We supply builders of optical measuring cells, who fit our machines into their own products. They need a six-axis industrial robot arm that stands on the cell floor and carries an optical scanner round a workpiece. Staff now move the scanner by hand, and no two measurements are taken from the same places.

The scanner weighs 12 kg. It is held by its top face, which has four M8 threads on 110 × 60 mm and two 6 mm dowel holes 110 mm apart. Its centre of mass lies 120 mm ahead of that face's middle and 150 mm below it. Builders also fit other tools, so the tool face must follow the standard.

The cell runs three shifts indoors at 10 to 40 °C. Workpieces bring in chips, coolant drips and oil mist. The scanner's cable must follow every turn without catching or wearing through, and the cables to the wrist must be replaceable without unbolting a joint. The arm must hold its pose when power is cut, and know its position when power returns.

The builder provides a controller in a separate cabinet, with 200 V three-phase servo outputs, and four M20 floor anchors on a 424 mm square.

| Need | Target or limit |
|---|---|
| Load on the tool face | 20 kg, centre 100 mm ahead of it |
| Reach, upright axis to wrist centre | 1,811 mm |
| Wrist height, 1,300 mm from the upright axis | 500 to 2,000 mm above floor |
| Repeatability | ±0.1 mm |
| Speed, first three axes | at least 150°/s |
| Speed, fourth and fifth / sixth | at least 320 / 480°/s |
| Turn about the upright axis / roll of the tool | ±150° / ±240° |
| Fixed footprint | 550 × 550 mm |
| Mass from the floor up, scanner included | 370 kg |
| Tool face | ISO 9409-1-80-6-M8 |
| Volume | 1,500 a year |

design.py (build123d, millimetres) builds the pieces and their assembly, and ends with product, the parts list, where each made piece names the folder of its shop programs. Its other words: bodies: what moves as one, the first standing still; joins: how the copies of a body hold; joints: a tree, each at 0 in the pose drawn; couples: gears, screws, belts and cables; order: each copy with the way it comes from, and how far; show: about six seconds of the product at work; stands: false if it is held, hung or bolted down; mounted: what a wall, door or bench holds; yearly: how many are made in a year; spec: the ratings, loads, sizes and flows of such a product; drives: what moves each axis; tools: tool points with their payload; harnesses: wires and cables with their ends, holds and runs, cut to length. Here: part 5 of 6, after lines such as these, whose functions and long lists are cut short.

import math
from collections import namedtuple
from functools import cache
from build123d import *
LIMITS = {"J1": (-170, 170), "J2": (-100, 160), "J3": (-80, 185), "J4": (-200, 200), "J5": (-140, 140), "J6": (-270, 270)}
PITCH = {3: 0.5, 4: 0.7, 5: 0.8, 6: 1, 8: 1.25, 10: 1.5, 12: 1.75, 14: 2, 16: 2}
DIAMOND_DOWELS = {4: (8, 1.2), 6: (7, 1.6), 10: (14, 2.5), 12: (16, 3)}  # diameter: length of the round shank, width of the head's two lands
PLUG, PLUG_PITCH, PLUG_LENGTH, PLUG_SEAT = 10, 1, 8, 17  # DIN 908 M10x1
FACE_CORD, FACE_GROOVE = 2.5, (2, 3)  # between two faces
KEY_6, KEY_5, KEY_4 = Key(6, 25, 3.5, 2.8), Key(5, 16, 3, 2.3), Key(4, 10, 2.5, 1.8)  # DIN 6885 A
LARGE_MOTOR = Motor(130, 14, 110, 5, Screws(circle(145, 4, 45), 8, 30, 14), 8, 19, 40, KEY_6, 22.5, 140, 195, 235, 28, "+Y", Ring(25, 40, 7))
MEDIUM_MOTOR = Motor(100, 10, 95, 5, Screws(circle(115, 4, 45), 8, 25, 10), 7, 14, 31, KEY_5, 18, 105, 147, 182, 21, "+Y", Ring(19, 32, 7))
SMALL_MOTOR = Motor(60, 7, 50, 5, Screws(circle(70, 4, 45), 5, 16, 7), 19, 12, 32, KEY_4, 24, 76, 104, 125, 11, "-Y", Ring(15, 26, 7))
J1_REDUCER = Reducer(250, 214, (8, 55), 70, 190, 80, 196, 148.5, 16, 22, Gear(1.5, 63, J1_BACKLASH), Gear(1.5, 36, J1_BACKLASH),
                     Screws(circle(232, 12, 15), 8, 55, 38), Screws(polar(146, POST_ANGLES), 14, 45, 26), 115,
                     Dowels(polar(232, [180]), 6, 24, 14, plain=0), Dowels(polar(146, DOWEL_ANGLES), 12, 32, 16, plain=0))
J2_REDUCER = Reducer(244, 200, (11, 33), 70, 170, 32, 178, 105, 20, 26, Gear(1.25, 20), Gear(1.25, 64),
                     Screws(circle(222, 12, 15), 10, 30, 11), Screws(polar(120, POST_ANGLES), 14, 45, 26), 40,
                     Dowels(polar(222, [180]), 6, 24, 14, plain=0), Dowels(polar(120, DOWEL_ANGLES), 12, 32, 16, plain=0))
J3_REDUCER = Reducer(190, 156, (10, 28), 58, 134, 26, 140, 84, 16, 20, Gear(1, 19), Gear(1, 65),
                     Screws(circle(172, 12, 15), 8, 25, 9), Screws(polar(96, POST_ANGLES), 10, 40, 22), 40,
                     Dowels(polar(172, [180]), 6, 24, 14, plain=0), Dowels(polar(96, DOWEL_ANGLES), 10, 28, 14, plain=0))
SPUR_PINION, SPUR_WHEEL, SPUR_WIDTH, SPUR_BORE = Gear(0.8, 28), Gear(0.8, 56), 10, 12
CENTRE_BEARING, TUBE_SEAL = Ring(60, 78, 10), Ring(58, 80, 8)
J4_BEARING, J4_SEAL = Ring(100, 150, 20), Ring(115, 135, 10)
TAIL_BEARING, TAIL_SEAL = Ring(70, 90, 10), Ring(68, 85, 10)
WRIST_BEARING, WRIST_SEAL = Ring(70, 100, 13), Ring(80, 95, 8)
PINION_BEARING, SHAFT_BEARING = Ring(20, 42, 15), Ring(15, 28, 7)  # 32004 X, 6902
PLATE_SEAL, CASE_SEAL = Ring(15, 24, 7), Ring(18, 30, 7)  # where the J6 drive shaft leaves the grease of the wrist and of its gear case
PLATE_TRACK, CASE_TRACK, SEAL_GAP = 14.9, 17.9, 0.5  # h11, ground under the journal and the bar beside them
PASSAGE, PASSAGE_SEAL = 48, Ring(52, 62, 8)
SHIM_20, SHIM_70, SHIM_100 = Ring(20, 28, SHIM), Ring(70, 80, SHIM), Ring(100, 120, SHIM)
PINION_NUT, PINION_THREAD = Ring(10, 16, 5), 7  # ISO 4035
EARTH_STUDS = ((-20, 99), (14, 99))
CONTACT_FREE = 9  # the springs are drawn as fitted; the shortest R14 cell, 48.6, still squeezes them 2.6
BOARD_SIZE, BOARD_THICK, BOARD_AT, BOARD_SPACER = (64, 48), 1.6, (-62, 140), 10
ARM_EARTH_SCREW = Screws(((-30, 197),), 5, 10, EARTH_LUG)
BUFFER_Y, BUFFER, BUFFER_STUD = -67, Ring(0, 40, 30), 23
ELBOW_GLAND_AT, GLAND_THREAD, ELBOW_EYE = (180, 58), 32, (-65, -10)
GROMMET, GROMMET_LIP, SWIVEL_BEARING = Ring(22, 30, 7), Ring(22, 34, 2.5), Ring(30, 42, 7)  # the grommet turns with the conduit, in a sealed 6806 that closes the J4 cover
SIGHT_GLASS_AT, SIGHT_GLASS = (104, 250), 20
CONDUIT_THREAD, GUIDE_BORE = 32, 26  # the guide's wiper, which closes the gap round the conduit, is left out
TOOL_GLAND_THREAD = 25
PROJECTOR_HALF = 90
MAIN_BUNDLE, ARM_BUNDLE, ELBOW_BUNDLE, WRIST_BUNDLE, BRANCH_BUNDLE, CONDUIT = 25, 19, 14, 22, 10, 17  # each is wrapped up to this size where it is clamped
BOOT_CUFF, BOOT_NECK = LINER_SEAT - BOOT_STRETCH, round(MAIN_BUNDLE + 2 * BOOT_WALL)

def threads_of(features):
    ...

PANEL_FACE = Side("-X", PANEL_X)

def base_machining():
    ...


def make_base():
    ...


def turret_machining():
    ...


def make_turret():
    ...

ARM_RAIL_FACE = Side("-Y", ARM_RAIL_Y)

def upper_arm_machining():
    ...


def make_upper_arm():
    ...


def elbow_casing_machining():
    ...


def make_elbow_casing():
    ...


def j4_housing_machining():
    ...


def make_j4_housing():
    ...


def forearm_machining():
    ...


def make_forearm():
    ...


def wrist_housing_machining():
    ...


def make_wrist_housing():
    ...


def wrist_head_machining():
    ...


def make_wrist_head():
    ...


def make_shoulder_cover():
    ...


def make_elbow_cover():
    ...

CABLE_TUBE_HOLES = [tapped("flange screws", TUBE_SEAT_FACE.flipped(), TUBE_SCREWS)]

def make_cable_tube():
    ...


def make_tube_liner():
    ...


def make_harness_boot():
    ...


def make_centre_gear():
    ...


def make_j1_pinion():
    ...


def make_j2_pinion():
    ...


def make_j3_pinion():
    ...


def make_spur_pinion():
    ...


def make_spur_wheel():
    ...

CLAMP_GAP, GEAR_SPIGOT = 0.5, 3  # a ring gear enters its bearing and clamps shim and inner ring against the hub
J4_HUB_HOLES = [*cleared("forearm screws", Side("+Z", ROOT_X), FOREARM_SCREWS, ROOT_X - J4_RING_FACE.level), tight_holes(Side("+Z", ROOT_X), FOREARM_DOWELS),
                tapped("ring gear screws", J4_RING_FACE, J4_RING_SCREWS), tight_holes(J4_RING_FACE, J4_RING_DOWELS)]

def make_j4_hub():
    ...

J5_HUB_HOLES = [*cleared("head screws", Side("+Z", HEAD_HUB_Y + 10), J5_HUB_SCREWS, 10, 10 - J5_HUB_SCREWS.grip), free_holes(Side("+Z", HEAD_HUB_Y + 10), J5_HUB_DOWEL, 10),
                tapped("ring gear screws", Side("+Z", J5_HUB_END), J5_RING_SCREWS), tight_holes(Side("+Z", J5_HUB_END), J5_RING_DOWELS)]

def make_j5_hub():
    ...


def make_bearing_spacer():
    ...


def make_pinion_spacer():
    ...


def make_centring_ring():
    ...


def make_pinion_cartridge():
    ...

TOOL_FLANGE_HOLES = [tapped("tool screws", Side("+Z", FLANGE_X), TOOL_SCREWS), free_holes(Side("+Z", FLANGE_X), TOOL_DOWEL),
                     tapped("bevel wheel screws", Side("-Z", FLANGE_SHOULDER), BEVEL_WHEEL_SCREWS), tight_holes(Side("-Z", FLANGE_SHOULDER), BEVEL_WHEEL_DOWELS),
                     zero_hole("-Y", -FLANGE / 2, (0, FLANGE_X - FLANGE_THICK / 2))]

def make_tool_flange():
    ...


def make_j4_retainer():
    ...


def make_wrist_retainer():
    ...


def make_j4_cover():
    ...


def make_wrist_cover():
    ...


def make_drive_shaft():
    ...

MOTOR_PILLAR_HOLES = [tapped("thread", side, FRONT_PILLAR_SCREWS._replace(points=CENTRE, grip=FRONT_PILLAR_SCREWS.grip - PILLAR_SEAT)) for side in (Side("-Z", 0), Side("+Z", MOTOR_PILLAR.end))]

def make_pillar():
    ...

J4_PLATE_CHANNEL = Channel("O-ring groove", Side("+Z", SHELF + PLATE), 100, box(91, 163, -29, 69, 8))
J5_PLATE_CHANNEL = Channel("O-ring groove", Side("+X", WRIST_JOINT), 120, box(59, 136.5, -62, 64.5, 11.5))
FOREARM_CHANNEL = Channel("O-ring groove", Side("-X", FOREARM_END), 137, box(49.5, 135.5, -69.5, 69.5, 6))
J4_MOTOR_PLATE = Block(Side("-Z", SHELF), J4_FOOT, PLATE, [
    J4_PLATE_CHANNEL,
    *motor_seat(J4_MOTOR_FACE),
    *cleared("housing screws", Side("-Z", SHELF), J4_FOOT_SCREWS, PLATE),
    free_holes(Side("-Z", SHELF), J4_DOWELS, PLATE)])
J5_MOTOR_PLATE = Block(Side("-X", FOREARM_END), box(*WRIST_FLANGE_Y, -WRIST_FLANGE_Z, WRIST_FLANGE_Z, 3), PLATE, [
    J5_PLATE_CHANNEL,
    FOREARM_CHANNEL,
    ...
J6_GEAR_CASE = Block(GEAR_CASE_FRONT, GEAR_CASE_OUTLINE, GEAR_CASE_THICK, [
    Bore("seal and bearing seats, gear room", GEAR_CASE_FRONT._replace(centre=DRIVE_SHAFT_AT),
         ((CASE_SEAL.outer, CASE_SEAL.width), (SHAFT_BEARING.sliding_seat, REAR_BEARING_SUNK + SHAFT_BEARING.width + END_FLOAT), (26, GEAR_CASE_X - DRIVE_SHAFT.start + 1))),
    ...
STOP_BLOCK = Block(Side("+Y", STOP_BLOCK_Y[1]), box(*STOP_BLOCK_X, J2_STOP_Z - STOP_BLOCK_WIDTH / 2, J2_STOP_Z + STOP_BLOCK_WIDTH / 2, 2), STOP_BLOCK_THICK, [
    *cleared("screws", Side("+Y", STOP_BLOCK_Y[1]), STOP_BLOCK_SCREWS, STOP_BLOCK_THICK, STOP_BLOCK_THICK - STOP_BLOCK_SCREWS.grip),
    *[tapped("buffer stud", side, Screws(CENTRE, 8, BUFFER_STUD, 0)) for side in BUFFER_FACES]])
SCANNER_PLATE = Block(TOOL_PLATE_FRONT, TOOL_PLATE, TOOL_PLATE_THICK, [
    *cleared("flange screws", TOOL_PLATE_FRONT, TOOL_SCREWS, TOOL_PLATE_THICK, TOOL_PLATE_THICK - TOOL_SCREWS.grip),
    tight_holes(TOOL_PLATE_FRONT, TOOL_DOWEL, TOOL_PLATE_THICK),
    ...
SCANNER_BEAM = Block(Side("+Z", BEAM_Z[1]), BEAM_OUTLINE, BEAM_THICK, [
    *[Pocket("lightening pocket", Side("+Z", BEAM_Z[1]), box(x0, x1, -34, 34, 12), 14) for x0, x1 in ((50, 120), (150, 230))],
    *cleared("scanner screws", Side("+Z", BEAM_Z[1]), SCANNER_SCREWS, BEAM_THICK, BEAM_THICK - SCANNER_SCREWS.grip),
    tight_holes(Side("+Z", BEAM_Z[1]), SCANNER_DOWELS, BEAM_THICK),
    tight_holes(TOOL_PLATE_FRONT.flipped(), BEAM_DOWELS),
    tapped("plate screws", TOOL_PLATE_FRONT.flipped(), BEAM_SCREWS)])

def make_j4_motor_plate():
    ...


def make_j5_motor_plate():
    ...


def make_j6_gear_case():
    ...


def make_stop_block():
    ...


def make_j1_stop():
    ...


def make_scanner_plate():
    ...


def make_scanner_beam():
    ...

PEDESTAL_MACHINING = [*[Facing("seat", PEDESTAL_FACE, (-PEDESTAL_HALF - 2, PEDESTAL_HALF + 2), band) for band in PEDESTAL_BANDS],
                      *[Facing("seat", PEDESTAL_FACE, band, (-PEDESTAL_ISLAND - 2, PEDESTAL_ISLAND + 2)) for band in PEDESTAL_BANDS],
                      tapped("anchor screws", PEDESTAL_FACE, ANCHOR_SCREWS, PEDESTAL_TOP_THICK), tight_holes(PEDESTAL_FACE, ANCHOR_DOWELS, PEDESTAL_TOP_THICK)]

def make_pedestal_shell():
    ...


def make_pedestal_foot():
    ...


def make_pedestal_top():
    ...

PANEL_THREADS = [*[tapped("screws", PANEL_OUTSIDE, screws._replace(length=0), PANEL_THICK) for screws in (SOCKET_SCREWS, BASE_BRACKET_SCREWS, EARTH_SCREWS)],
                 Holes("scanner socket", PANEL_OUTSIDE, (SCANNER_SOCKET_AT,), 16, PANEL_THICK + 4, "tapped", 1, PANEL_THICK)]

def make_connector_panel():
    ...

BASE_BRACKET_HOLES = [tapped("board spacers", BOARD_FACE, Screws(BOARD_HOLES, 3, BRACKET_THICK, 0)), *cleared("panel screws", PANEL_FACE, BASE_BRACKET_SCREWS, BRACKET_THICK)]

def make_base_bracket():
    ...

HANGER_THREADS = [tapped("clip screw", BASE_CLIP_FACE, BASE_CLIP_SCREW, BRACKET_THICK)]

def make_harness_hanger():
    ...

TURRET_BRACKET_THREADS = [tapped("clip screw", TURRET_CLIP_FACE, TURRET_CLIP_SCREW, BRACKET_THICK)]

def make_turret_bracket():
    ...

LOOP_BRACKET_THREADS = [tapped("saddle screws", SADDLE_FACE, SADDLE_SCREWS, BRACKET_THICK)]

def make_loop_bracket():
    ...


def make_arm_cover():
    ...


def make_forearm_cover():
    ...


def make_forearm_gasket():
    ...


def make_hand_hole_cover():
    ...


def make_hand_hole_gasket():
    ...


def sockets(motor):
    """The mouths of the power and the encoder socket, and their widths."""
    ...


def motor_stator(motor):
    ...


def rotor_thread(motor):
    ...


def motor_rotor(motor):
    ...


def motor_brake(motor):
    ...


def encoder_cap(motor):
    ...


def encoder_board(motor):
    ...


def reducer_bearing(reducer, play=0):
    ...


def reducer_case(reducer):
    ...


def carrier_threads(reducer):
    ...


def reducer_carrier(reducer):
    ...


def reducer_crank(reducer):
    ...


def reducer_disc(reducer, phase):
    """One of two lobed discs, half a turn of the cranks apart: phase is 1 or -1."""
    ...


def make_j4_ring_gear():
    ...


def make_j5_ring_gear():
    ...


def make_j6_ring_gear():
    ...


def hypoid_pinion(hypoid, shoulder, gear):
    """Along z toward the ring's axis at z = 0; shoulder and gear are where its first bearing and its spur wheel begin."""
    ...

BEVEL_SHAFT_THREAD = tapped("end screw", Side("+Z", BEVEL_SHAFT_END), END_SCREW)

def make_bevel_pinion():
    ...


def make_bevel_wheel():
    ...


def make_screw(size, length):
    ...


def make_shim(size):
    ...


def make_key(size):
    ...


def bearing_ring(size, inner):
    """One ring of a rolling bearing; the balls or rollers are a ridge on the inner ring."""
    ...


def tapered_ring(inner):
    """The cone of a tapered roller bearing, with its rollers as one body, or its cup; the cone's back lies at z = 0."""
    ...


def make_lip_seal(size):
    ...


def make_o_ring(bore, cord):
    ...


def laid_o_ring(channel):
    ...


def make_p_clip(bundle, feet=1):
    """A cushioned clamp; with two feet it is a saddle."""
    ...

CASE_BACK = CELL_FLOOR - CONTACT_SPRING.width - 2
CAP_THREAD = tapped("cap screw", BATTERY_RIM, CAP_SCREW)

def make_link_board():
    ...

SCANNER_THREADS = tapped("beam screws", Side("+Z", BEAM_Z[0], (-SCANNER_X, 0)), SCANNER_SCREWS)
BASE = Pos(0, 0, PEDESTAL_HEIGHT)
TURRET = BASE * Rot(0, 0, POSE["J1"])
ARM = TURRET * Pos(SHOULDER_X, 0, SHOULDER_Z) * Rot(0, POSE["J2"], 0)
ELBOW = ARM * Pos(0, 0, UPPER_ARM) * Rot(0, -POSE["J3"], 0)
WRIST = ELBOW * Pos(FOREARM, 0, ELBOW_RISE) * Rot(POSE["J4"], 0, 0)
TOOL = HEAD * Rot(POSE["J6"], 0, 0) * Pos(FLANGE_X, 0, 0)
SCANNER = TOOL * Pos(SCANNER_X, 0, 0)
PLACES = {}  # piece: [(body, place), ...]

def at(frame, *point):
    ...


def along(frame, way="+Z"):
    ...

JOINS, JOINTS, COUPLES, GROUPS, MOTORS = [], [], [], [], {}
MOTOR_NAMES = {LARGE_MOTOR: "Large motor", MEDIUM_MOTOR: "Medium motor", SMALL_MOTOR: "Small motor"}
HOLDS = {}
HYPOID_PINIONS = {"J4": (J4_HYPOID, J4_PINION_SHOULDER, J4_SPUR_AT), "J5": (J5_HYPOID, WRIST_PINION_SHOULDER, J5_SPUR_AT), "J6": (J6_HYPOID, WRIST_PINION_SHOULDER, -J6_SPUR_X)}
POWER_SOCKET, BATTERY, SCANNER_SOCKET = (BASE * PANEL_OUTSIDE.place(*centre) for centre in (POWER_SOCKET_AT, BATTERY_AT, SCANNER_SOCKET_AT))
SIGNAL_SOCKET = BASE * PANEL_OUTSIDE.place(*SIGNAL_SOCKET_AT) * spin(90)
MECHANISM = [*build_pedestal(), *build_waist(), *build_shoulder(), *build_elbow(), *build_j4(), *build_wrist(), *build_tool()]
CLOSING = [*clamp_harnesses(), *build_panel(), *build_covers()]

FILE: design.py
# ================================================================ wiring, inside
# The controller has a cabinet of its own, with the six servo amplifiers, the brake outputs and the stop circuit that cuts both.
#   Rail            Source                                   Way
#   200 V 3-phase   amplifiers: 15, 7 and 3.2 A by size      power connector, U V W and PE to each motor's plug
#   Earth           cabinet                                  the power connector's leading contact to the panel, and from there to the upper arm; a terminal on the base
#   90 V DC         brake outputs, 0.4 A each                power connector, two wires to each motor's plug
#   5 V DC          controller, 0.15 A an encoder            four contacts each way of the signal connector, link board (fuse), a cable of screened pairs to each encoder; the board earths the screens
#                                                            a sense pair holds the 5 V on the board; the farthest encoder, J5's, gets 0.1 V less
#   6 V DC          four C cells, under 1 mA                 link board (diode), the same cables: keeps the count with the power off
#   24 V DC, data   scanner's supply, 2 A                    scanner socket, a cable of screened pairs through J1, J4 and the hollow wrist; its screen lies on the plugs' shells
# The cables are torsion cables for 360 degrees a metre. The wrist harness, which wears first, plugs to the arm harness under the elbow cover.

AXES = tuple(LIMITS)
PLUGS = {LARGE_MOTOR: ("M23 6", "M12 8"), MEDIUM_MOTOR: ("M17 6", "M12 8"), SMALL_MOTOR: ("Micro-Fit 2x3", "JST PA 6")}
INLINE_PLUGS = {"wrist power": ("Mini-Fit 2x6", (126, 66, 72)), "wrist signals": ("Micro-Fit 2x6", (130, 52, 50)), "wrist scanner": ("M12 8", (126, 47, 72))}
PHASE_WIRES = {LARGE_MOTOR: ("AWG12", 15), MEDIUM_MOTOR: ("AWG16", 7), SMALL_MOTOR: ("AWG20", 3.2)}
ENCODER_CORES = {"+5V": ("red 0.34 mm2", 0.15), "0V": ("black 0.34 mm2", 0.15), "{}_SDP": ("blue", 0.02), "{}_SDN": ("white", 0.02), "VBAT": ("orange", 0.001), "SCREEN": ("grey", 0)}
SIGNAL_CORES = [*[("+5V_IN", "red", 0.225), ("0V", "black", 0.225)] * 4, ("SENSE_P", "pink", 0.001), ("SENSE_N", "brown", 0.001),
                *((net.format(axis), *ENCODER_CORES[net]) for axis in AXES for net in ("{}_SDP", "{}_SDN")), ("SCREEN", "grey", 0)]
SIGNAL_NETS = [net for net, _, _ in SIGNAL_CORES]
ENCODER_NETS = [[net.format(axis) for axis in axes for net in ENCODER_CORES] for axes in (AXES[:3], AXES[3:])]
BATTERY_NETS = ["CELLS", "0V"]
SCANNER_CORES = (("24V_A", "red 0.25 mm2", 1), ("24V_B", "pink 0.25 mm2", 1), ("RETURN_A", "blue 0.25 mm2", 1), ("RETURN_B", "grey 0.25 mm2", 1),
                 ("TXP", "white", 0.02), ("TXN", "brown", 0.02), ("RXP", "green", 0.02), ("RXN", "yellow", 0.02))


def run(start, length, end, frame, *points, cover="sleeve"):
    return {"via": [start, length, *(at(frame, *point) for point in points), end]} | ({"cover": cover} if cover else {})


def panel_end(copy, kind, place, behind, **words):
    return {"on": "Connector panel-1", "drawn": copy, "by": kind, "at": at(place, 0, 0, -behind), "out": along(place, "-Z"), "row": along(place, "+X"), "fitted_in_place": True, **words}


def fork(frame, point, way):
    return {"at": at(frame, *point), "along": along(frame, way)}


def earth_end(copy, place, out):
    return {"on": copy, "by": "ring M5", "at": at(place, 0, 0, 0), "out": out, "row": along(place)}


def motor_ends(axes):
    ends = {}
    for axis in axes:
        motor, frame, _, *hosts, _ = MOTORS[axis]
        for name, host, kind, (mouth, _) in zip(("motor", "encoder"), hosts, PLUGS[motor], sockets(motor)):
            ends[f"{axis} {name}"] = {"on": host, "by": kind, "at": at(frame, *mouth), "out": along(frame, motor.faces), "row": along(frame), "keyed": "branch length and axis tag"}
    return ends


def inline_ends(other, way):
    return {name: {"by": kind, "mates": f"{other}.{name}", "body": "elbow", "at": at(ELBOW, *point), "out": along(ELBOW, way), "row": along(ELBOW)}
            for name, (kind, point) in INLINE_PLUGS.items()}


def motor_wires(axis, start, end):
    """Phases, earth and brake of a motor; start and end are a plug, and which six of its pins."""
    size, amps = PHASE_WIRES[MOTORS[axis][0]]
    leads = [(f"{axis}_U", size, "red", amps), (f"{axis}_V", size, "white", amps), (f"{axis}_W", size, "black", amps), ("PE", size, "green-yellow", 0),
             (f"{axis}_BRAKE", "AWG24", "yellow", 0.4), (f"{axis}_BRAKE_RETURN", "AWG24", "blue", 0.4)]
    return [[net, *(f"{name}.{6 * k + pin}" for name, k in (start, end)), f"{gauge} flex {colour}", current] for pin, (net, gauge, colour, current) in enumerate(leads, 1)]


def encoder_cable(axis, start, end):
    """Its sixth core is the screen's drain wire."""
    return {"kind": "3x2x0.14 screened robot cable with its supply pair in 0.34", "from": start[0], "to": end[0],
            "cores": [[net.format(axis), *(str(6 * k + pin) for _, k in (start, end)), *core] for pin, (net, core) in enumerate(ENCODER_CORES.items(), 1)]}


def scanner_cable(start, end):
    return {"kind": "4x2x0.14 screened robot cable", "from": start, "to": end, "cores": [[net, str(pin), str(pin), *core] for pin, (net, *core) in enumerate(SCANNER_CORES, 1)]}


def arm_harness():
    studs = [earth_end("Connector panel-1", BASE * PANEL_FACE.flipped().place(*point), along(BASE, (1, way, 0))) for point, way in zip(EARTH_STUDS, (-1, 1))]
    ends = {"power": panel_end("Power connector-1", "heavy-duty 41", POWER_SOCKET, 6, amps=16),  # 41 is the leading earth contact
            "scanner in": panel_end("Scanner socket-1", "M12 8", SCANNER_SOCKET, 10),
            "arm encoders": {"board": "Link board-1", "ref": "J2"},
            "wrist encoders": {"board": "Link board-1", "ref": "J4"},
            "earth in": studs[0],
            "earth out": studs[1],
            "arm earth": earth_end("Upper arm-1", ARM * ARM_RAIL_FACE.place(*ARM_EARTH_SCREW.points[0]), along(ARM)),
            **motor_ends(AXES[:4]), **inline_ends("Wrist harness", "+X")}
    wires = [["PE", "power.41", "earth in.1", "AWG12 flex green-yellow"], ["PE", "earth out.1", "arm earth.1", "AWG16 flex green-yellow"]]
    cables = [scanner_cable("scanner in", "wrist scanner")]
    for k, axis in enumerate(AXES):
        wires += motor_wires(axis, ("power", k), (f"{axis} motor", 0) if k < 4 else ("wrist power", k - 4))
        cables.append(encoder_cable(axis, ("arm encoders" if k < 3 else "wrist encoders", k % 3), (f"{axis} encoder", 0) if k < 4 else ("wrist signals", k - 4)))
    holds = {name: HOLDS[name] for name in ("base", "turret", "loop", "arm low", "arm high", "elbow")}
    forks = {"shoulder fork": fork(TURRET, (61, 110, 637), "+Y"), "elbow fork": fork(ELBOW, (184, 62, 25), (-0.1, 1, -0.5))}
    runs = [  # the slack in the base lets the panel be drawn out
        run("power", 400, "base", BASE, (-115, -4, 60), (-65, 62, 42), (5, 88, 28), (62, 50, 16), (40, 6, 14), (2, 0, 48), cover="ties"),
        run("earth in", 130, "power", BASE, (-132, -52, 92), (-122, -30, 74), cover=None),
        run("earth out", 420, "base", BASE, (-110, 55, 88), (-45, 92, 66), (35, 85, 52), (60, 35, 42), (18, 4, 40), cover=None),
        run("scanner in", 450, "base", BASE, (-110, 72, 60), (-45, 112, 48), (45, 105, 36), (88, 45, 30), (40, 0, 28), cover=None),
        run("arm encoders", 380, "base", BASE, (-66, -85, 112), (-15, -110, 70), (55, -75, 28), (30, -18, 22), cover=None),
        run("wrist encoders", 410, "base", BASE, (-62, -92, 132), (-5, -118, 86), (70, -75, 38), (36, -12, 32), cover=None),
        run("base", 487, "turret", BASE, (6, 0, 315), cover=None),  # loose in liner and boot, so that each wire twists by itself with J1
        run("turret", 155, "J1 motor", TURRET, (5, -6, 604), (28, -8, 615), (50, 12, 594)),
        run("turret", 135, "J1 encoder", TURRET, (4, 2, 602), (30, 32, 620), cover=None),
        run("turret", 184, "shoulder fork", TURRET, (6, 2, 610), (40, 45, 638)),
        run("shoulder fork", 122, "J2 motor", TURRET, (56, 165, 626), (66, 196, 608)),
        run("shoulder fork", 185, "J2 encoder", TURRET, (56, 190, 632), (72, 232, 598), cover=None),
        run("turret", 610, "loop", TURRET, (-16, -5, 614), (-66, -16, 628), (-125, -35, 565), (-168, -70, 430), (-150, -115, 335)),
        run("loop", 650, "arm low", TURRET, (90, -215, 300), (145, -275, 345), (150, -300, 450), (120, -270, 560)),  # the loop round J2
        run("arm low", 390.5, "arm high", ARM, (8, -240, 400)),
        run("arm low", 75, "arm earth", ARM, (-15, -236, 234), cover=None),
        run("arm high", 700, "elbow", ARM, (0, -265, 720), (0, -270, 860), (0, -200, 965)),  # the loop round J3
        run("elbow", 140, "elbow fork", ELBOW, (184, 5, 44)),
        run("elbow fork", 215, "J3 motor", ELBOW, (155, 130, -25), (95, 158, -52)),
        run("elbow fork", 245, "J3 encoder", ELBOW, (155, 150, -15), (90, 188, -45), cover=None),
        run("elbow fork", 120, "J4 motor", ELBOW, (172, 92, 12), (155, 75, 14), (152, 48, 14), cover=None),
        run("elbow", 190, "J4 encoder", ELBOW, (188, -12, 46), (190, 12, 12), (172, 32, -8), cover=None),
        run("elbow", 170, "wrist power", ELBOW, (178, 10, 66), (176, 56, 80), (155, 66, 74), cover=None),
        run("elbow", 152, "wrist signals", ELBOW, (180, 10, 54), (166, 44, 50), cover=None),
        run("elbow", 142, "wrist scanner", ELBOW, (194, 5, 66), (188, 38, 71), cover=None),
    ]
    return {"name": "Arm harness", "after": "Scanner body-1", "ends": ends, "holds": holds | forks, "runs": runs, "wires": wires, "cables": cables}


def wrist_harness():
    ends = {"scanner": {"on": "Scanner body-1", "by": "M12 8", "at": at(SCANNER, -PROJECTOR_HALF - 3, 0, 0), "out": along(SCANNER, "-X"), "fitted_in_place": True},
            **motor_ends(AXES[4:]), **inline_ends("Arm harness", "-X")}
    wires, cables = [], [scanner_cable("wrist scanner", "scanner")]
    for k, axis in enumerate(AXES[4:]):
        wires += motor_wires(axis, ("wrist power", k), (f"{axis} motor", 0))
        cables.append(encoder_cable(axis, ("wrist signals", k), (f"{axis} encoder", 0)))
    holds = {name: HOLDS[name] for name in ("inline", "saddle", "forearm", "branch", "tool")} | {"conduit end": fork(WRIST, (-400, 0, 0), "+X")}
    runs = [
        run("wrist power", 55, "inline", ELBOW, cover=None),
        run("wrist signals", 64, "inline", ELBOW, cover=None),
        run("wrist scanner", 18, "inline", ELBOW, cover=None),
        run("inline", 180, "saddle", ELBOW, (32, 58, 78), (18, 98, 104), (16, 132, 121)),
        run("saddle", 1031, "forearm", ELBOW, (-90, 235, 126), (-195, 200, 156), (-217, 80, 235), (-100, 5, 250), (60, 0, 250), (200, 0, 250), cover="conduit 16"),  # twists with J4
        run("forearm", 172, "J6 motor", WRIST, (-412, 20, 18), (-404, 70, 36), (-410, 106, 34), cover=None),
        run("forearm", 230, "J6 encoder", WRIST, (-414, 18, 22), (-436, 70, 50), (-450, 108, 48), (-444, 120, 24), cover=None),
        run("forearm", 208, "branch", WRIST, (-400, 24, 16), (-378, 75, 32), (-350, 114, 36)),
        run("branch", 85, "J5 motor", WRIST, (-258, 118, 41), cover=None),
        run("branch", 58, "J5 encoder", WRIST, (-270, 110, 35), cover=None),
        run("forearm", 52, "conduit end", WRIST, cover=None),
        run("conduit end", 712, "tool", WRIST, (-300, 0, 0), (-270, 0, 0), (-240, 0, 0), (-195, 0, -40), (-140, 0, -125), (-65, 0, -70), (0, 0, 0), cover="conduit 12"),  # slides and turns in its guide: J6's twist runs back to the forearm's clamp
        run("tool", 33, "scanner", TOOL, cover=None),
    ]
    return {"name": "Wrist harness", "after": "Scanner body-1", "ends": ends, "holds": holds, "runs": runs, "wires": wires, "cables": cables}


HARNESSES = [
    arm_harness(),
    wrist_harness(),
    {"name": "Signal lead", "after": "Scanner socket-1",
     "ends": {"panel": panel_end("Signal connector-1", "heavy-duty 24", SIGNAL_SOCKET, 6, amps=10), "board": {"board": "Link board-1", "ref": "J1"}},
     "runs": [run("panel", 120, "board", BASE, (-110, -60, 148), (-82, -54, 154), cover="twisted")],
     "wires": [[net, f"panel.{pin}", f"board.{pin}", f"AWG24 flex {colour}", amps] for pin, (net, colour, amps) in enumerate(SIGNAL_CORES, 1)]},
    {"name": "Battery lead", "after": "Scanner socket-1",
     "ends": {"case": {"on": "Battery case-1", "by": "lead", "at": at(BATTERY, 0, 0, CASE_BACK), "out": along(BATTERY, "-Z"), "row": along(BATTERY, "+X")},
              "board": {"board": "Link board-1", "ref": "J3"}},
     "runs": [run("case", 180, "board", BASE, (-85, 30, 160), (-55, -15, 184), (-46, -50, 174), cover="twisted")],
     "wires": [[net, f"case.{pin}", f"board.{pin}", f"AWG24 {colour}", 0.01] for pin, (net, colour) in enumerate(zip(BATTERY_NETS, ("red", "black")), 1)]},
]


# ================================================================ pieces

YELLOW, GREY = "#f2cf12 paint", "#4d535c paint"
IRON, CAST, ALLOY, SHEET = "cast iron", "aluminium A356", "aluminium 6061-T6", "mild steel S235"
GEAR_STEEL, HUB_STEEL, SHAFT_STEEL, FREE_STEEL = "case-hardening steel 16MnCr5", "alloy steel 42CrMo4", "steel C45", "free-cutting steel 11SMnPb30"
TOUGH_STEEL, ACETAL, NITRILE, SPONGE = "structural steel S355", "acetal (POM)", "rubber NBR", "foam"
MADE = {
    "Pedestal foot": (SHEET, GREY, []),
    "Pedestal shell": (SHEET, GREY, []),
    "Pedestal top": (SHEET, GREY, PEDESTAL_MACHINING),
    "Base": (IRON, GREY, base_machining()),
    "Connector panel": (SHEET, "zinc steel", PANEL_THREADS),
    "Base bracket": (SHEET, "zinc steel", BASE_BRACKET_HOLES),
    "Link board": ("FR4", "green", []),
    "Harness hanger": (SHEET, "zinc steel", HANGER_THREADS),
    "J1 stop": (TOUGH_STEEL, "blackened steel", []),
    "Turret": (IRON, YELLOW, turret_machining()),
    "Turret bracket": (SHEET, "zinc steel", TURRET_BRACKET_THREADS),
    "Cable tube": (SHAFT_STEEL, "bright steel", CABLE_TUBE_HOLES),
    "Tube liner": (ACETAL, "black plastic", []),
    "Harness boot": (NITRILE, "black rubber", []),
    "Centre gear": (HUB_STEEL, "ground steel", []),
    "J1 pinion": (GEAR_STEEL, "ground steel", []),
    "J2 pinion": (GEAR_STEEL, "ground steel", []),
    "J3 pinion": (GEAR_STEEL, "ground steel", []),
    "Shoulder cover": ("ABS", "#f2cf12 plastic", []),
    "Upper arm": (CAST, YELLOW, upper_arm_machining()),
    "Arm cover": ("steel DC01", YELLOW, []),
    "Stop block": (ALLOY, YELLOW, STOP_BLOCK.features),
    "Elbow casing": (CAST, YELLOW, elbow_casing_machining()),
    "Elbow cover": ("ABS", "#f2cf12 plastic", []),
    "Loop bracket": (SHEET, YELLOW, LOOP_BRACKET_THREADS),
    "J4 housing": (CAST, YELLOW, j4_housing_machining()),
    "J4 motor plate": (ALLOY, YELLOW, J4_MOTOR_PLATE.features),
    "J4 hub": (HUB_STEEL, "ground steel", J4_HUB_HOLES),
    "J4 retainer": (ALLOY, YELLOW, []),
    "J4 cover": (ALLOY, YELLOW, []),
    "Spur pinion": (GEAR_STEEL, "ground steel", []),
    "Spur wheel": (GEAR_STEEL, "ground steel", []),
    "Pinion cartridge": (SHAFT_STEEL, "ground steel", []),
    "Pinion spacer": (FREE_STEEL, "bright steel", []),
    "Forearm": (CAST, YELLOW, forearm_machining()),
    "Forearm cover": ("aluminium 5052-H32", YELLOW, []),
    "Forearm gasket": (SPONGE, "black rubber", []),
    "Hand hole cover": ("aluminium 5052-H32", YELLOW, []),
    "Hand hole gasket": (SPONGE, "black rubber", []),
    "J5 motor plate": (ALLOY, "black anodised aluminium", J5_MOTOR_PLATE.features),
    "Pillar": (FREE_STEEL, "bright steel", MOTOR_PILLAR_HOLES),
    "J6 gear case": (ALLOY, "aluminium", J6_GEAR_CASE.features),
    "Drive shaft": (HUB_STEEL, "bright steel", []),
    "Wrist housing": (CAST, YELLOW, wrist_housing_machining()),
    "Wrist cover": (ALLOY, YELLOW, []),
    "Wrist retainer": (ALLOY, "black anodised aluminium", []),
    "J5 hub": (HUB_STEEL, "ground steel", J5_HUB_HOLES),
    "Bearing spacer": (FREE_STEEL, "bright steel", []),
    "Wrist head": (CAST, YELLOW, wrist_head_machining()),
    "Tool flange": (HUB_STEEL, "ground steel", TOOL_FLANGE_HOLES),
    "Centring ring": (FREE_STEEL, "bright steel", []),
    "Scanner plate": (ALLOY, "black anodised aluminium", SCANNER_PLATE.features),
    "Scanner beam": (ALLOY, "black anodised aluminium", SCANNER_BEAM.features),
}
PIECES = {name: {"folder": name.lower().replace(" ", "_"), "material": material, "finish": finish, "threads": threads_of(features)}
          for name, (material, finish, features) in MADE.items()}


def buy(piece, name, material, finish, grams, **words):
    PIECES[piece] = {"bought": name, "material": material, "finish": finish, "grams": round(grams, 1), **words}


def stud(diameter, pitch, length):
    return [{"male": True, "d": diameter, "pitch": pitch, "from": [0, 0, 0], "to": [0, 0, -length]}]


for size, rating, grams in ((LARGE_MOTOR, "2.7 kW, stall 12 N m at 15 A, to 4000 rpm", 13000), (MEDIUM_MOTOR, "1.5 kW, stall 4.9 N m at 7 A, to 5000 rpm", 6000),
                            (SMALL_MOTOR, "0.6 kW, stall 1.9 N m at 3.2 A, to 5000 rpm", 1800)):
    piece, name = MOTOR_NAMES[size], f"AC servo motor 200 V {rating}, flange {size.square}, with oil seal, 90 V spring brake and absolute encoder"
    buy(f"{piece} stator", name, "steel", "black paint", 0.57 * grams)
    buy(f"{piece} rotor", name, "steel", "bright steel", 0.22 * grams, threads=[] if size is SMALL_MOTOR else rotor_thread(size).threads())
    buy(f"{piece} brake", name, "steel", "black paint", 0.19 * grams)
    buy(f"{piece} encoder cap", name, "PBT-GF30", "#c0201e plastic", 0.016 * grams)
    buy(f"{piece} encoder board", name, "FR4", "#1d6b35 plastic", 0.004 * grams)
    buy(f"{piece} shaft seal", name, "rubber", "black rubber", size.seal.outer / 5)

for axis, size, rating, grams, crank in (("J1", J1_REDUCER, "hollow, 980 N m", 19500, 330), ("J2", J2_REDUCER, "1,400 N m", 17500, 610), ("J3", J3_REDUCER, "600 N m", 8500, 370)):
    piece, name = f"{axis} reducer", f"cycloidal reducer {size.outer}, {rating}, with its main bearings and lip seal"
    buy(f"{piece} case", name, "steel", "black paint", 0.35 * grams)
    buy(f"{piece} carrier", name, "steel", "blackened steel", 0.37 * grams, threads=carrier_threads(size).threads())
    buy(f"{piece} bearing", name, "bearing steel", "chrome", 0.006 * grams)
    buy(f"{piece} crank", name, "steel", "ground steel", crank)
    buy(f"{piece} disc A", name, "steel", "ground steel", 0.085 * grams)
    buy(f"{piece} disc B", name, "steel", "ground steel", 0.085 * grams)

for axis, grams in (("J4", 900), ("J5", 330), ("J6", 150)):
    size, _, gear = HYPOID_PINIONS[axis]
    name, nut = f"hypoid gear pair {size.teeth} to {size.starts}, ring {2 * size.outer}, lapped", -gear - SPUR_WIDTH
    buy(f"{axis} ring gear", name, "steel", "ground steel", grams)
    buy(f"{axis} hypoid pinion", name, "steel", "ground steel", 185,
        threads=[{"male": True, "d": PINION_NUT.bore, "pitch": PITCH[PINION_NUT.bore], "from": [0, 0, nut + CLAMP_GAP], "to": [0, 0, nut - PINION_THREAD]}])
buy("Bevel pinion", "bevel gear pair module 2, 30 and 45 teeth, lapped", "steel", "ground steel", 260, threads=BEVEL_SHAFT_THREAD.threads())
buy("Bevel wheel", "bevel gear pair module 2, 30 and 45 teeth, lapped", "steel", "ground steel", 560)

for piece, name, grams in (("Centre bearing", "thin section bearing 60 x 78 x 10, radial, 11.4 kN", 105), ("Tail bearing", "thin section bearing 70 x 90 x 10, radial", 135),
                           ("J4 roller bearing", "crossed roller bearing 100 x 150 x 20, split outer ring, 50.9 kN", 1450),
                           ("Wrist roller bearing", "crossed roller bearing 70 x 100 x 13, split outer ring, 27.7 kN", 350),
                           ("Shaft bearing", "sealed ball bearing 15 x 28 x 7", 17), ("Swivel bearing", "sealed ball bearing 30 x 42 x 7", 26)):
    buy(f"{piece} outer ring", name, "bearing steel", "ground steel", 0.57 * grams)
    buy(f"{piece} inner ring", name, "bearing steel", "ground steel", 0.43 * grams)
buy("Pinion bearing outer ring", "cup of tapered roller bearing 32004 X, 20 x 42 x 15", "bearing steel", "ground steel", 36)
buy("Pinion bearing inner ring", "cone of tapered roller bearing 32004 X, 20 x 42 x 15, static 27 kN", "bearing steel", "ground steel", 62)

for piece, size in (("Tube", TUBE_SEAL), ("J4", J4_SEAL), ("Tail", TAIL_SEAL), ("Wrist", WRIST_SEAL), ("Passage", PASSAGE_SEAL), ("Plate", PLATE_SEAL), ("Case", CASE_SEAL)):
    buy(f"{piece} lip seal", "rotary shaft seal {} x {} x {}, type A, nbr".format(*size), "rubber", "black rubber", size.outer / 2)

for size in (KEY_4, KEY_5, KEY_6):
    buy(f"Key {size.width}x{size.length}", f"parallel key DIN6885 A {size.width} x {size.width} x {size.length}, steel C45", "steel C45", "bright steel", 0.0073 * size.width**2 * size.length)
for diameter, length in ((4, 16), (6, 24), (10, 28), (12, 32)):
    buy(f"Diamond dowel {diameter}x{length}", "diamond dowel pin {} x {}, round shank {} long, lands {} wide, hardened and ground".format(diameter, length, *DIAMOND_DOWELS[diameter]),
        "steel", "ground steel", 0.005 * diameter**2 * length)
for size in (BOOT_NECK, MAIN_BUNDLE, ARM_BUNDLE, ELBOW_BUNDLE, WRIST_BUNDLE, BRANCH_BUNDLE):
    buy(f"P-clip {size}", f"cushioned harness clamp for a bundle of {size}, hole 5.3", "zinc steel", "black rubber", 0.6 * size)
buy(f"Saddle {WRIST_BUNDLE}", f"cushioned two-hole saddle for a conduit of {WRIST_BUNDLE}", "zinc steel", "black rubber", 16)
for size in (SHIM_20, SHIM_70, SHIM_100):
    buy(f"Shim {size.bore}", "shim ring {} x {} x {}, steel".format(*size), "steel", "bright steel", 0.0062 * (size.outer**2 - size.bore**2) * size.width)
for piece, channel in (("J4 plate", J4_PLATE_CHANNEL), ("J5 plate", J5_PLATE_CHANNEL), ("Forearm", FOREARM_CHANNEL)):
    buy(f"{piece} O-ring", f"nitrile O-ring, bore {channel.bore}, cord {FACE_CORD}, as laid in its groove", "rubber", "black rubber", 0.02 * channel.bore)
for piece in PLACES:
    kind, _, size = piece.partition(" ")
    if kind == "Screw":
        PIECES[piece] = {"bought": f"ISO4762 {size}"}
    elif kind == "O-ring":
        PIECES[piece] = {"bought": f"ORING {size}"}
    elif kind == "Washer":
        PIECES[piece] = {"bought": f"ISO7089 {size}"}
    elif kind == "Dowel":
        PIECES[piece] = {"bought": f"ISO2338 {size}"}

PIECES["Nut M10"] = {"bought": "ISO4035 M10"}
buy("End washer", "large washer DIN9021 M8", "steel", "zinc steel", 6.2)
buy("Circlip 12", "shaft circlip DIN 471 12 x 1, groove 11.5 x 1.1", "spring steel", "blackened spring steel", 0.5, flexible=True)
buy("Circlip 60", "shaft circlip DIN 471 60 x 2, groove 57 x 2.15", "spring steel", "blackened spring steel", 13.3, flexible=True)
buy("Bore circlip 42", "bore circlip DIN 472 42 x 1.75, groove 44.5 x 1.85", "spring steel", "blackened spring steel", 5.4, flexible=True)
buy("Bonded seal", "bonded seal M4, 4.5 x 7 x 1, nitrile", "zinc steel", "zinc steel", 0.1)
buy("Lubricant plug", "screw plug DIN908 M10x1, steel, hexagon socket 5, with bonded seal", "steel", "blackened steel", 7.3, threads=stud(PLUG, PLUG_PITCH, PLUG_LENGTH))
buy("Sight glass", "oil sight glass M20x1.5, with its seal", "PC", "#4a3a18 plastic", 8, threads=stud(SIGHT_GLASS, 1.5, 10))
buy("Rubber buffer", "polyurethane stop buffer 40 x 30, 95 Shore A, with stud M8", "rubber", "black rubber", 70, threads=stud(8, 1.25, BUFFER_STUD))
buy("J3 buffer", "polyurethane stop buffer 50 x 25 x 40, 95 Shore A, bonded to a steel foot with two holes for M6", "rubber", "black rubber", 82)
buy("Grommet", "rubber grommet, bore 22, for a hole of 30 in a wall of 7", "rubber", "black rubber", 6, flexible=True)
buy("Boot clamp", "worm-drive hose clip DIN 3017, 50 to 70, band 9, stainless", "stainless steel", "bright steel", 24)
buy("Harness gland", "split cable gland M32x1.5 for cables with plugs, nylon, IP67", "PA6", "black plastic", 30, threads=stud(GLAND_THREAD, 1.5, 10))
buy("Conduit fitting", "sliding conduit guide M32x1.5 with wiper, nylon", "PA6", "black plastic", 8, threads=stud(CONDUIT_THREAD, 1.5, 10))
buy("Tool gland", "conduit fitting M25x1.5 with a slit cable grip, nylon", "PA6", "black plastic", 16, threads=stud(TOOL_GLAND_THREAD, 1.5, 10))
buy("Power connector", "heavy-duty bulkhead connector size 16 B, 40 crimp contacts and leading earth, 500 V 16 A", "aluminium", "#8d9296 paint", 240)
buy("Signal connector", "heavy-duty bulkhead connector size 6 B, 24 crimp contacts, 250 V 10 A", "aluminium", "#8d9296 paint", 160)
buy("Scanner socket", "circular connector M12, 8 pins, panel feed-through", "brass", "nickel", 25, threads=stud(16, 1, 10))
buy("Battery case", f"panel battery case 4 x C, 6 V, with leads and contact springs of free length {CONTACT_FREE}", "ABS", "black plastic", 70, threads=CAP_THREAD.threads())
buy("Battery cap", "lid of the holder, with its contact bridges", "ABS", "black plastic", 25)
buy("Contact spring", PIECES["Battery case"]["bought"], "spring steel", "nickel", 0.3, flexible=True)
buy("Contact bridge", PIECES["Battery cap"]["bought"], "steel", "nickel", 1.9)
buy("Cell", "alkaline cell C (LR14) 1.5 V", "steel", "#b5763a paint", 66)
buy("Board spacer", "hexagon standoff M3 x 10, male-female, brass", "brass", "brass", 2,
    threads=stud(3, 0.5, 5) + [{"male": False, "d": 3, "pitch": 0.5, "from": [0, 0, BOARD_SPACER], "to": [0, 0, 3]}])
SCANNER_NAME = "blue-light 3D scanner with projector and two cameras, 24 V"
buy("Scanner body", SCANNER_NAME, "aluminium", "#34363a paint", 10600, threads=SCANNER_THREADS.threads())
buy("Scanner hood", SCANNER_NAME, "ABS", "#8c2430 plastic", 350)
buy("Scanner chin", SCANNER_NAME, "ABS", "#8c2430 plastic", 300)
buy("Camera cap", SCANNER_NAME, "ABS", "#8c2430 plastic", 25)
buy("Camera face", SCANNER_NAME, "ABS", "black plastic", 170)

buy("Lens", SCANNER_NAME, "glass", "chrome", 20)


def copies(piece, shape):
    return [place * shape for _, place in PLACES[piece]]


if __name__ == "__main__":
    assembly = Compound(children=[
        *copies("Pedestal foot", make_pedestal_foot()),  # Pedestal foot
        *copies("Pedestal shell", make_pedestal_shell()),  # Pedestal shell
        *copies("Pedestal top", make_pedestal_top()),  # Pedestal top
        *copies("Base", make_base()),  # Base
        *copies("Connector panel", make_connector_panel()),  # Connector panel
        *copies("Base bracket", make_base_bracket()),  # Base bracket
        *copies("Link board", make_link_board()),  # Link board
        *copies("Harness hanger", make_harness_hanger()),  # Harness hanger
        *copies("J1 stop", make_j1_stop()),  # J1 stop
        *copies("Turret", make_turret()),  # Turret
        *copies("Turret bracket", make_turret_bracket()),  # Turret bracket
        *copies("Cable tube", make_cable_tube()),  # Cable tube
        *copies("Tube liner", make_tube_liner()),  # Tube liner
        *copies("Harness boot", make_harness_boot()),  # Harness boot
        *copies("Centre gear", make_centre_gear()),  # Centre gear
        *copies("J1 pinion", make_j1_pinion()),  # J1 pinion
        *copies("J2 pinion", make_j2_pinion()),  # J2 pinion
        *copies("J3 pinion", make_j3_pinion()),  # J3 pinion
        *copies("Shoulder cover", make_shoulder_cover()),  # Shoulder cover
        *copies("Upper arm", make_upper_arm()),  # Upper arm
        *copies("Arm cover", make_arm_cover()),  # Arm cover
        *copies("Stop block", make_stop_block()),  # Stop block
        *copies("Elbow casing", make_elbow_casing()),  # Elbow casing
        *copies("Elbow cover", make_elbow_cover()),  # Elbow cover
        *copies("Loop bracket", make_loop_bracket()),  # Loop bracket
        *copies("J4 housing", make_j4_housing()),  # J4 housing
        *copies("J4 motor plate", make_j4_motor_plate()),  # J4 motor plate
        *copies("J4 hub", make_j4_hub()),  # J4 hub
        *copies("J4 retainer", make_j4_retainer()),  # J4 retainer
        *copies("J4 cover", make_j4_cover()),  # J4 cover
        *copies("Spur pinion", make_spur_pinion()),  # Spur pinion
        *copies("Spur wheel", make_spur_wheel()),  # Spur wheel
        *copies("Pinion cartridge", make_pinion_cartridge()),  # Pinion cartridge
        *copies("Pinion spacer", make_pinion_spacer()),  # Pinion spacer
        *copies("Forearm", make_forearm()),  # Forearm
        *copies("Forearm cover", make_forearm_cover()),  # Forearm cover
        *copies("Forearm gasket", make_forearm_gasket()),  # Forearm gasket
        *copies("Hand hole cover", make_hand_hole_cover()),  # Hand hole cover
        *copies("Hand hole gasket", make_hand_hole_gasket()),  # Hand hole gasket
        *copies("J5 motor plate", make_j5_motor_plate()),  # J5 motor plate
        *copies("Pillar", make_pillar()),  # Pillar
        *copies("J6 gear case", make_j6_gear_case()),  # J6 gear case
        *copies("Drive shaft", make_drive_shaft()),  # Drive shaft
        *copies("Wrist housing", make_wrist_housing()),  # Wrist housing
        *copies("Wrist cover", make_wrist_cover()),  # Wrist cover
        *copies("Wrist retainer", make_wrist_retainer()),  # Wrist retainer
        *copies("J5 hub", make_j5_hub()),  # J5 hub
        *copies("Bearing spacer", make_bearing_spacer()),  # Bearing spacer
        *copies("Wrist head", make_wrist_head()),  # Wrist head
        *copies("Tool flange", make_tool_flange()),  # Tool flange
        *copies("Centring ring", make_centring_ring()),  # Centring ring
        *copies("Scanner plate", make_scanner_plate()),  # Scanner plate
        *copies("Scanner beam", make_scanner_beam()),  # Scanner beam
        *copies("Large motor stator", motor_stator(LARGE_MOTOR)),  # Large motor stator
        *copies("Large motor rotor", motor_rotor(LARGE_MOTOR)),  # Large motor rotor
        *copies("Large motor brake", motor_brake(LARGE_MOTOR)),  # Large motor brake
        *copies("Large motor encoder cap", encoder_cap(LARGE_MOTOR)),  # Large motor encoder cap
        *copies("Large motor encoder board", encoder_board(LARGE_MOTOR)),  # Large motor encoder board
        *copies("Large motor shaft seal", make_lip_seal(LARGE_MOTOR.seal)),  # Large motor shaft seal
        *copies("Medium motor stator", motor_stator(MEDIUM_MOTOR)),  # Medium motor stator
        *copies("Medium motor rotor", motor_rotor(MEDIUM_MOTOR)),  # Medium motor rotor
        *copies("Medium motor brake", motor_brake(MEDIUM_MOTOR)),  # Medium motor brake
        *copies("Medium motor encoder cap", encoder_cap(MEDIUM_MOTOR)),  # Medium motor encoder cap
        *copies("Medium motor encoder board", encoder_board(MEDIUM_MOTOR)),  # Medium motor encoder board
        *copies("Medium motor shaft seal", make_lip_seal(MEDIUM_MOTOR.seal)),  # Medium motor shaft seal
        *copies("Small motor stator", motor_stator(SMALL_MOTOR)),  # Small motor stator
        *copies("Small motor rotor", motor_rotor(SMALL_MOTOR)),  # Small motor rotor
        *copies("Small motor brake", motor_brake(SMALL_MOTOR)),  # Small motor brake
        *copies("Small motor encoder cap", encoder_cap(SMALL_MOTOR)),  # Small motor encoder cap
        *copies("Small motor encoder board", encoder_board(SMALL_MOTOR)),  # Small motor encoder board
        *copies("Small motor shaft seal", make_lip_seal(SMALL_MOTOR.seal)),  # Small motor shaft seal
        *copies("J1 reducer case", reducer_case(J1_REDUCER)),  # J1 reducer case
        *copies("J1 reducer carrier", reducer_carrier(J1_REDUCER)),  # J1 reducer carrier
        *copies("J1 reducer bearing", reducer_bearing(J1_REDUCER)),  # J1 reducer bearing
        *copies("J1 reducer crank", reducer_crank(J1_REDUCER)),  # J1 reducer crank
        *copies("J1 reducer disc A", reducer_disc(J1_REDUCER, 1)),  # J1 reducer disc A
        *copies("J1 reducer disc B", reducer_disc(J1_REDUCER, -1)),  # J1 reducer disc B
        *copies("J2 reducer case", reducer_case(J2_REDUCER)),  # J2 reducer case
        *copies("J2 reducer carrier", reducer_carrier(J2_REDUCER)),  # J2 reducer carrier
        *copies("J2 reducer bearing", reducer_bearing(J2_REDUCER)),  # J2 reducer bearing
        *copies("J2 reducer crank", reducer_crank(J2_REDUCER)),  # J2 reducer crank
        *copies("J2 reducer disc A", reducer_disc(J2_REDUCER, 1)),  # J2 reducer disc A
        *copies("J2 reducer disc B", reducer_disc(J2_REDUCER, -1)),  # J2 reducer disc B
        *copies("J3 reducer case", reducer_case(J3_REDUCER)),  # J3 reducer case
        *copies("J3 reducer carrier", reducer_carrier(J3_REDUCER)),  # J3 reducer carrier
        *copies("J3 reducer bearing", reducer_bearing(J3_REDUCER)),  # J3 reducer bearing
        *copies("J3 reducer crank", reducer_crank(J3_REDUCER)),  # J3 reducer crank
        *copies("J3 reducer disc A", reducer_disc(J3_REDUCER, 1)),  # J3 reducer disc A
        *copies("J3 reducer disc B", reducer_disc(J3_REDUCER, -1)),  # J3 reducer disc B
        *copies("J4 ring gear", make_j4_ring_gear()),  # J4 ring gear
        *copies("J4 hypoid pinion", hypoid_pinion(*HYPOID_PINIONS["J4"])),  # J4 hypoid pinion
        *copies("J5 ring gear", make_j5_ring_gear()),  # J5 ring gear
        *copies("J5 hypoid pinion", hypoid_pinion(*HYPOID_PINIONS["J5"])),  # J5 hypoid pinion
        *copies("J6 ring gear", make_j6_ring_gear()),  # J6 ring gear
        *copies("J6 hypoid pinion", hypoid_pinion(*HYPOID_PINIONS["J6"])),  # J6 hypoid pinion
        *copies("Bevel pinion", make_bevel_pinion()),  # Bevel pinion
        *copies("Bevel wheel", make_bevel_wheel()),  # Bevel wheel
        *copies("Centre bearing outer ring", bearing_ring(CENTRE_BEARING, inner=False)),  # Centre bearing outer ring
        *copies("Centre bearing inner ring", bearing_ring(CENTRE_BEARING, inner=True)),  # Centre bearing inner ring
        *copies("Tail bearing outer ring", bearing_ring(TAIL_BEARING, inner=False)),  # Tail bearing outer ring
        *copies("Tail bearing inner ring", bearing_ring(TAIL_BEARING, inner=True)),  # Tail bearing inner ring
        *copies("J4 roller bearing outer ring", bearing_ring(J4_BEARING, inner=False)),  # J4 roller bearing outer ring
        *copies("J4 roller bearing inner ring", bearing_ring(J4_BEARING, inner=True)),  # J4 roller bearing inner ring
        *copies("Wrist roller bearing outer ring", bearing_ring(WRIST_BEARING, inner=False)),  # Wrist roller bearing outer ring
        *copies("Wrist roller bearing inner ring", bearing_ring(WRIST_BEARING, inner=True)),  # Wrist roller bearing inner ring
        *copies("Pinion bearing outer ring", tapered_ring(inner=False)),  # Pinion bearing outer ring
        *copies("Pinion bearing inner ring", tapered_ring(inner=True)),  # Pinion bearing inner ring
        *copies("Shaft bearing outer ring", bearing_ring(SHAFT_BEARING, inner=False)),  # Shaft bearing outer ring
        *copies("Shaft bearing inner ring", bearing_ring(SHAFT_BEARING, inner=True)),  # Shaft bearing inner ring
        *copies("Swivel bearing outer ring", bearing_ring(SWIVEL_BEARING, inner=False)),  # Swivel bearing outer ring
        *copies("Swivel bearing inner ring", bearing_ring(SWIVEL_BEARING, inner=True)),  # Swivel bearing inner ring
        *copies("Plate lip seal", make_lip_seal(PLATE_SEAL._replace(bore=PLATE_TRACK))),  # Plate lip seal
        *copies("Case lip seal", make_lip_seal(CASE_SEAL._replace(bore=CASE_TRACK))),  # Case lip seal
        *copies("Tube lip seal", make_lip_seal(TUBE_SEAL)),  # Tube lip seal
        *copies("J4 lip seal", make_lip_seal(J4_SEAL)),  # J4 lip seal
        *copies("Tail lip seal", make_lip_seal(TAIL_SEAL)),  # Tail lip seal
        *copies("Wrist lip seal", make_lip_seal(WRIST_SEAL)),  # Wrist lip seal
        *copies("Passage lip seal", make_lip_seal(PASSAGE_SEAL)),  # Passage lip seal
        *copies("Key 4x10", make_key(KEY_4)),  # Key 4x10
        *copies("Key 5x16", make_key(KEY_5)),  # Key 5x16
        *copies("Key 6x25", make_key(KEY_6)),  # Key 6x25
        *copies("P-clip 30", make_p_clip(BOOT_NECK)),  # P-clip 30
        *copies("P-clip 25", make_p_clip(MAIN_BUNDLE)),  # P-clip 25
        *copies("P-clip 19", make_p_clip(ARM_BUNDLE)),  # P-clip 19
        *copies("P-clip 14", make_p_clip(ELBOW_BUNDLE)),  # P-clip 14
        *copies("P-clip 22", make_p_clip(WRIST_BUNDLE)),  # P-clip 22
        *copies("P-clip 10", make_p_clip(BRANCH_BUNDLE)),  # P-clip 10
        *copies("Saddle 22", make_p_clip(WRIST_BUNDLE, feet=2)),  # Saddle 22
        *copies("Shim 20", make_shim(SHIM_20)),  # Shim 20
        *copies("Shim 70", make_shim(SHIM_70)),  # Shim 70
        *copies("Shim 100", make_shim(SHIM_100)),  # Shim 100
        *copies("J4 plate O-ring", laid_o_ring(J4_PLATE_CHANNEL)),  # J4 plate O-ring
        *copies("J5 plate O-ring", laid_o_ring(J5_PLATE_CHANNEL)),  # J5 plate O-ring
        *copies("Forearm O-ring", laid_o_ring(FOREARM_CHANNEL)),  # Forearm O-ring
        *copies("O-ring 40x2.5", make_o_ring(40, 2.5)),  # O-ring 40x2.5
        *copies("O-ring 46x2", make_o_ring(46, 2)),  # O-ring 46x2
        *copies("O-ring 72x1.5", make_o_ring(72, 1.5)),  # O-ring 72x1.5
        *copies("O-ring 75x2.5", make_o_ring(75, 2.5)),  # O-ring 75x2.5
        *copies("O-ring 84x2", make_o_ring(84, 2)),  # O-ring 84x2
        *copies("O-ring 91x2", make_o_ring(91, 2)),  # O-ring 91x2
        *copies("O-ring 100x1.5", make_o_ring(100, 1.5)),  # O-ring 100x1.5
        *copies("O-ring 100x2", make_o_ring(100, 2)),  # O-ring 100x2
        *copies("O-ring 100x2.5", make_o_ring(100, 2.5)),  # O-ring 100x2.5
        *copies("O-ring 106x2", make_o_ring(106, 2)),  # O-ring 106x2
        *copies("O-ring 115x2.5", make_o_ring(115, 2.5)),  # O-ring 115x2.5
        *copies("O-ring 136x2", make_o_ring(136, 2)),  # O-ring 136x2
        *copies("O-ring 150x1.5", make_o_ring(150, 1.5)),  # O-ring 150x1.5
        *copies("O-ring 152x2", make_o_ring(152, 2)),  # O-ring 152x2
        *copies("O-ring 196x2", make_o_ring(196, 2)),  # O-ring 196x2
        *copies("O-ring 210x2", make_o_ring(210, 2)),  # O-ring 210x2
        *copies("Screw M3x6", make_screw(3, 6)),  # Screw M3x6
        *copies("Screw M4x10", make_screw(4, 10)),  # Screw M4x10
        *copies("Screw M4x12", make_screw(4, 12)),  # Screw M4x12
        *copies("Screw M4x16", make_screw(4, 16)),  # Screw M4x16
        *copies("Screw M4x25", make_screw(4, 25)),  # Screw M4x25
        *copies("Screw M4x45", make_screw(4, 45)),  # Screw M4x45
        *copies("Screw M5x6", make_screw(5, 6)),  # Screw M5x6
        *copies("Screw M5x8", make_screw(5, 8)),  # Screw M5x8
        *copies("Screw M5x10", make_screw(5, 10)),  # Screw M5x10
        *copies("Screw M5x12", make_screw(5, 12)),  # Screw M5x12
        *copies("Screw M5x16", make_screw(5, 16)),  # Screw M5x16
        *copies("Screw M5x25", make_screw(5, 25)),  # Screw M5x25
        *copies("Screw M5x45", make_screw(5, 45)),  # Screw M5x45
        *copies("Screw M6x16", make_screw(6, 16)),  # Screw M6x16
        *copies("Screw M6x35", make_screw(6, 35)),  # Screw M6x35
        *copies("Screw M6x50", make_screw(6, 50)),  # Screw M6x50
        *copies("Screw M6x60", make_screw(6, 60)),  # Screw M6x60
        *copies("Screw M8x16", make_screw(8, 16)),  # Screw M8x16
        *copies("Screw M8x25", make_screw(8, 25)),  # Screw M8x25
        *copies("Screw M8x30", make_screw(8, 30)),  # Screw M8x30
        *copies("Screw M8x55", make_screw(8, 55)),  # Screw M8x55
        *copies("Screw M8x65", make_screw(8, 65)),  # Screw M8x65
        *copies("Screw M10x30", make_screw(10, 30)),  # Screw M10x30
        *copies("Screw M10x40", make_screw(10, 40)),  # Screw M10x40
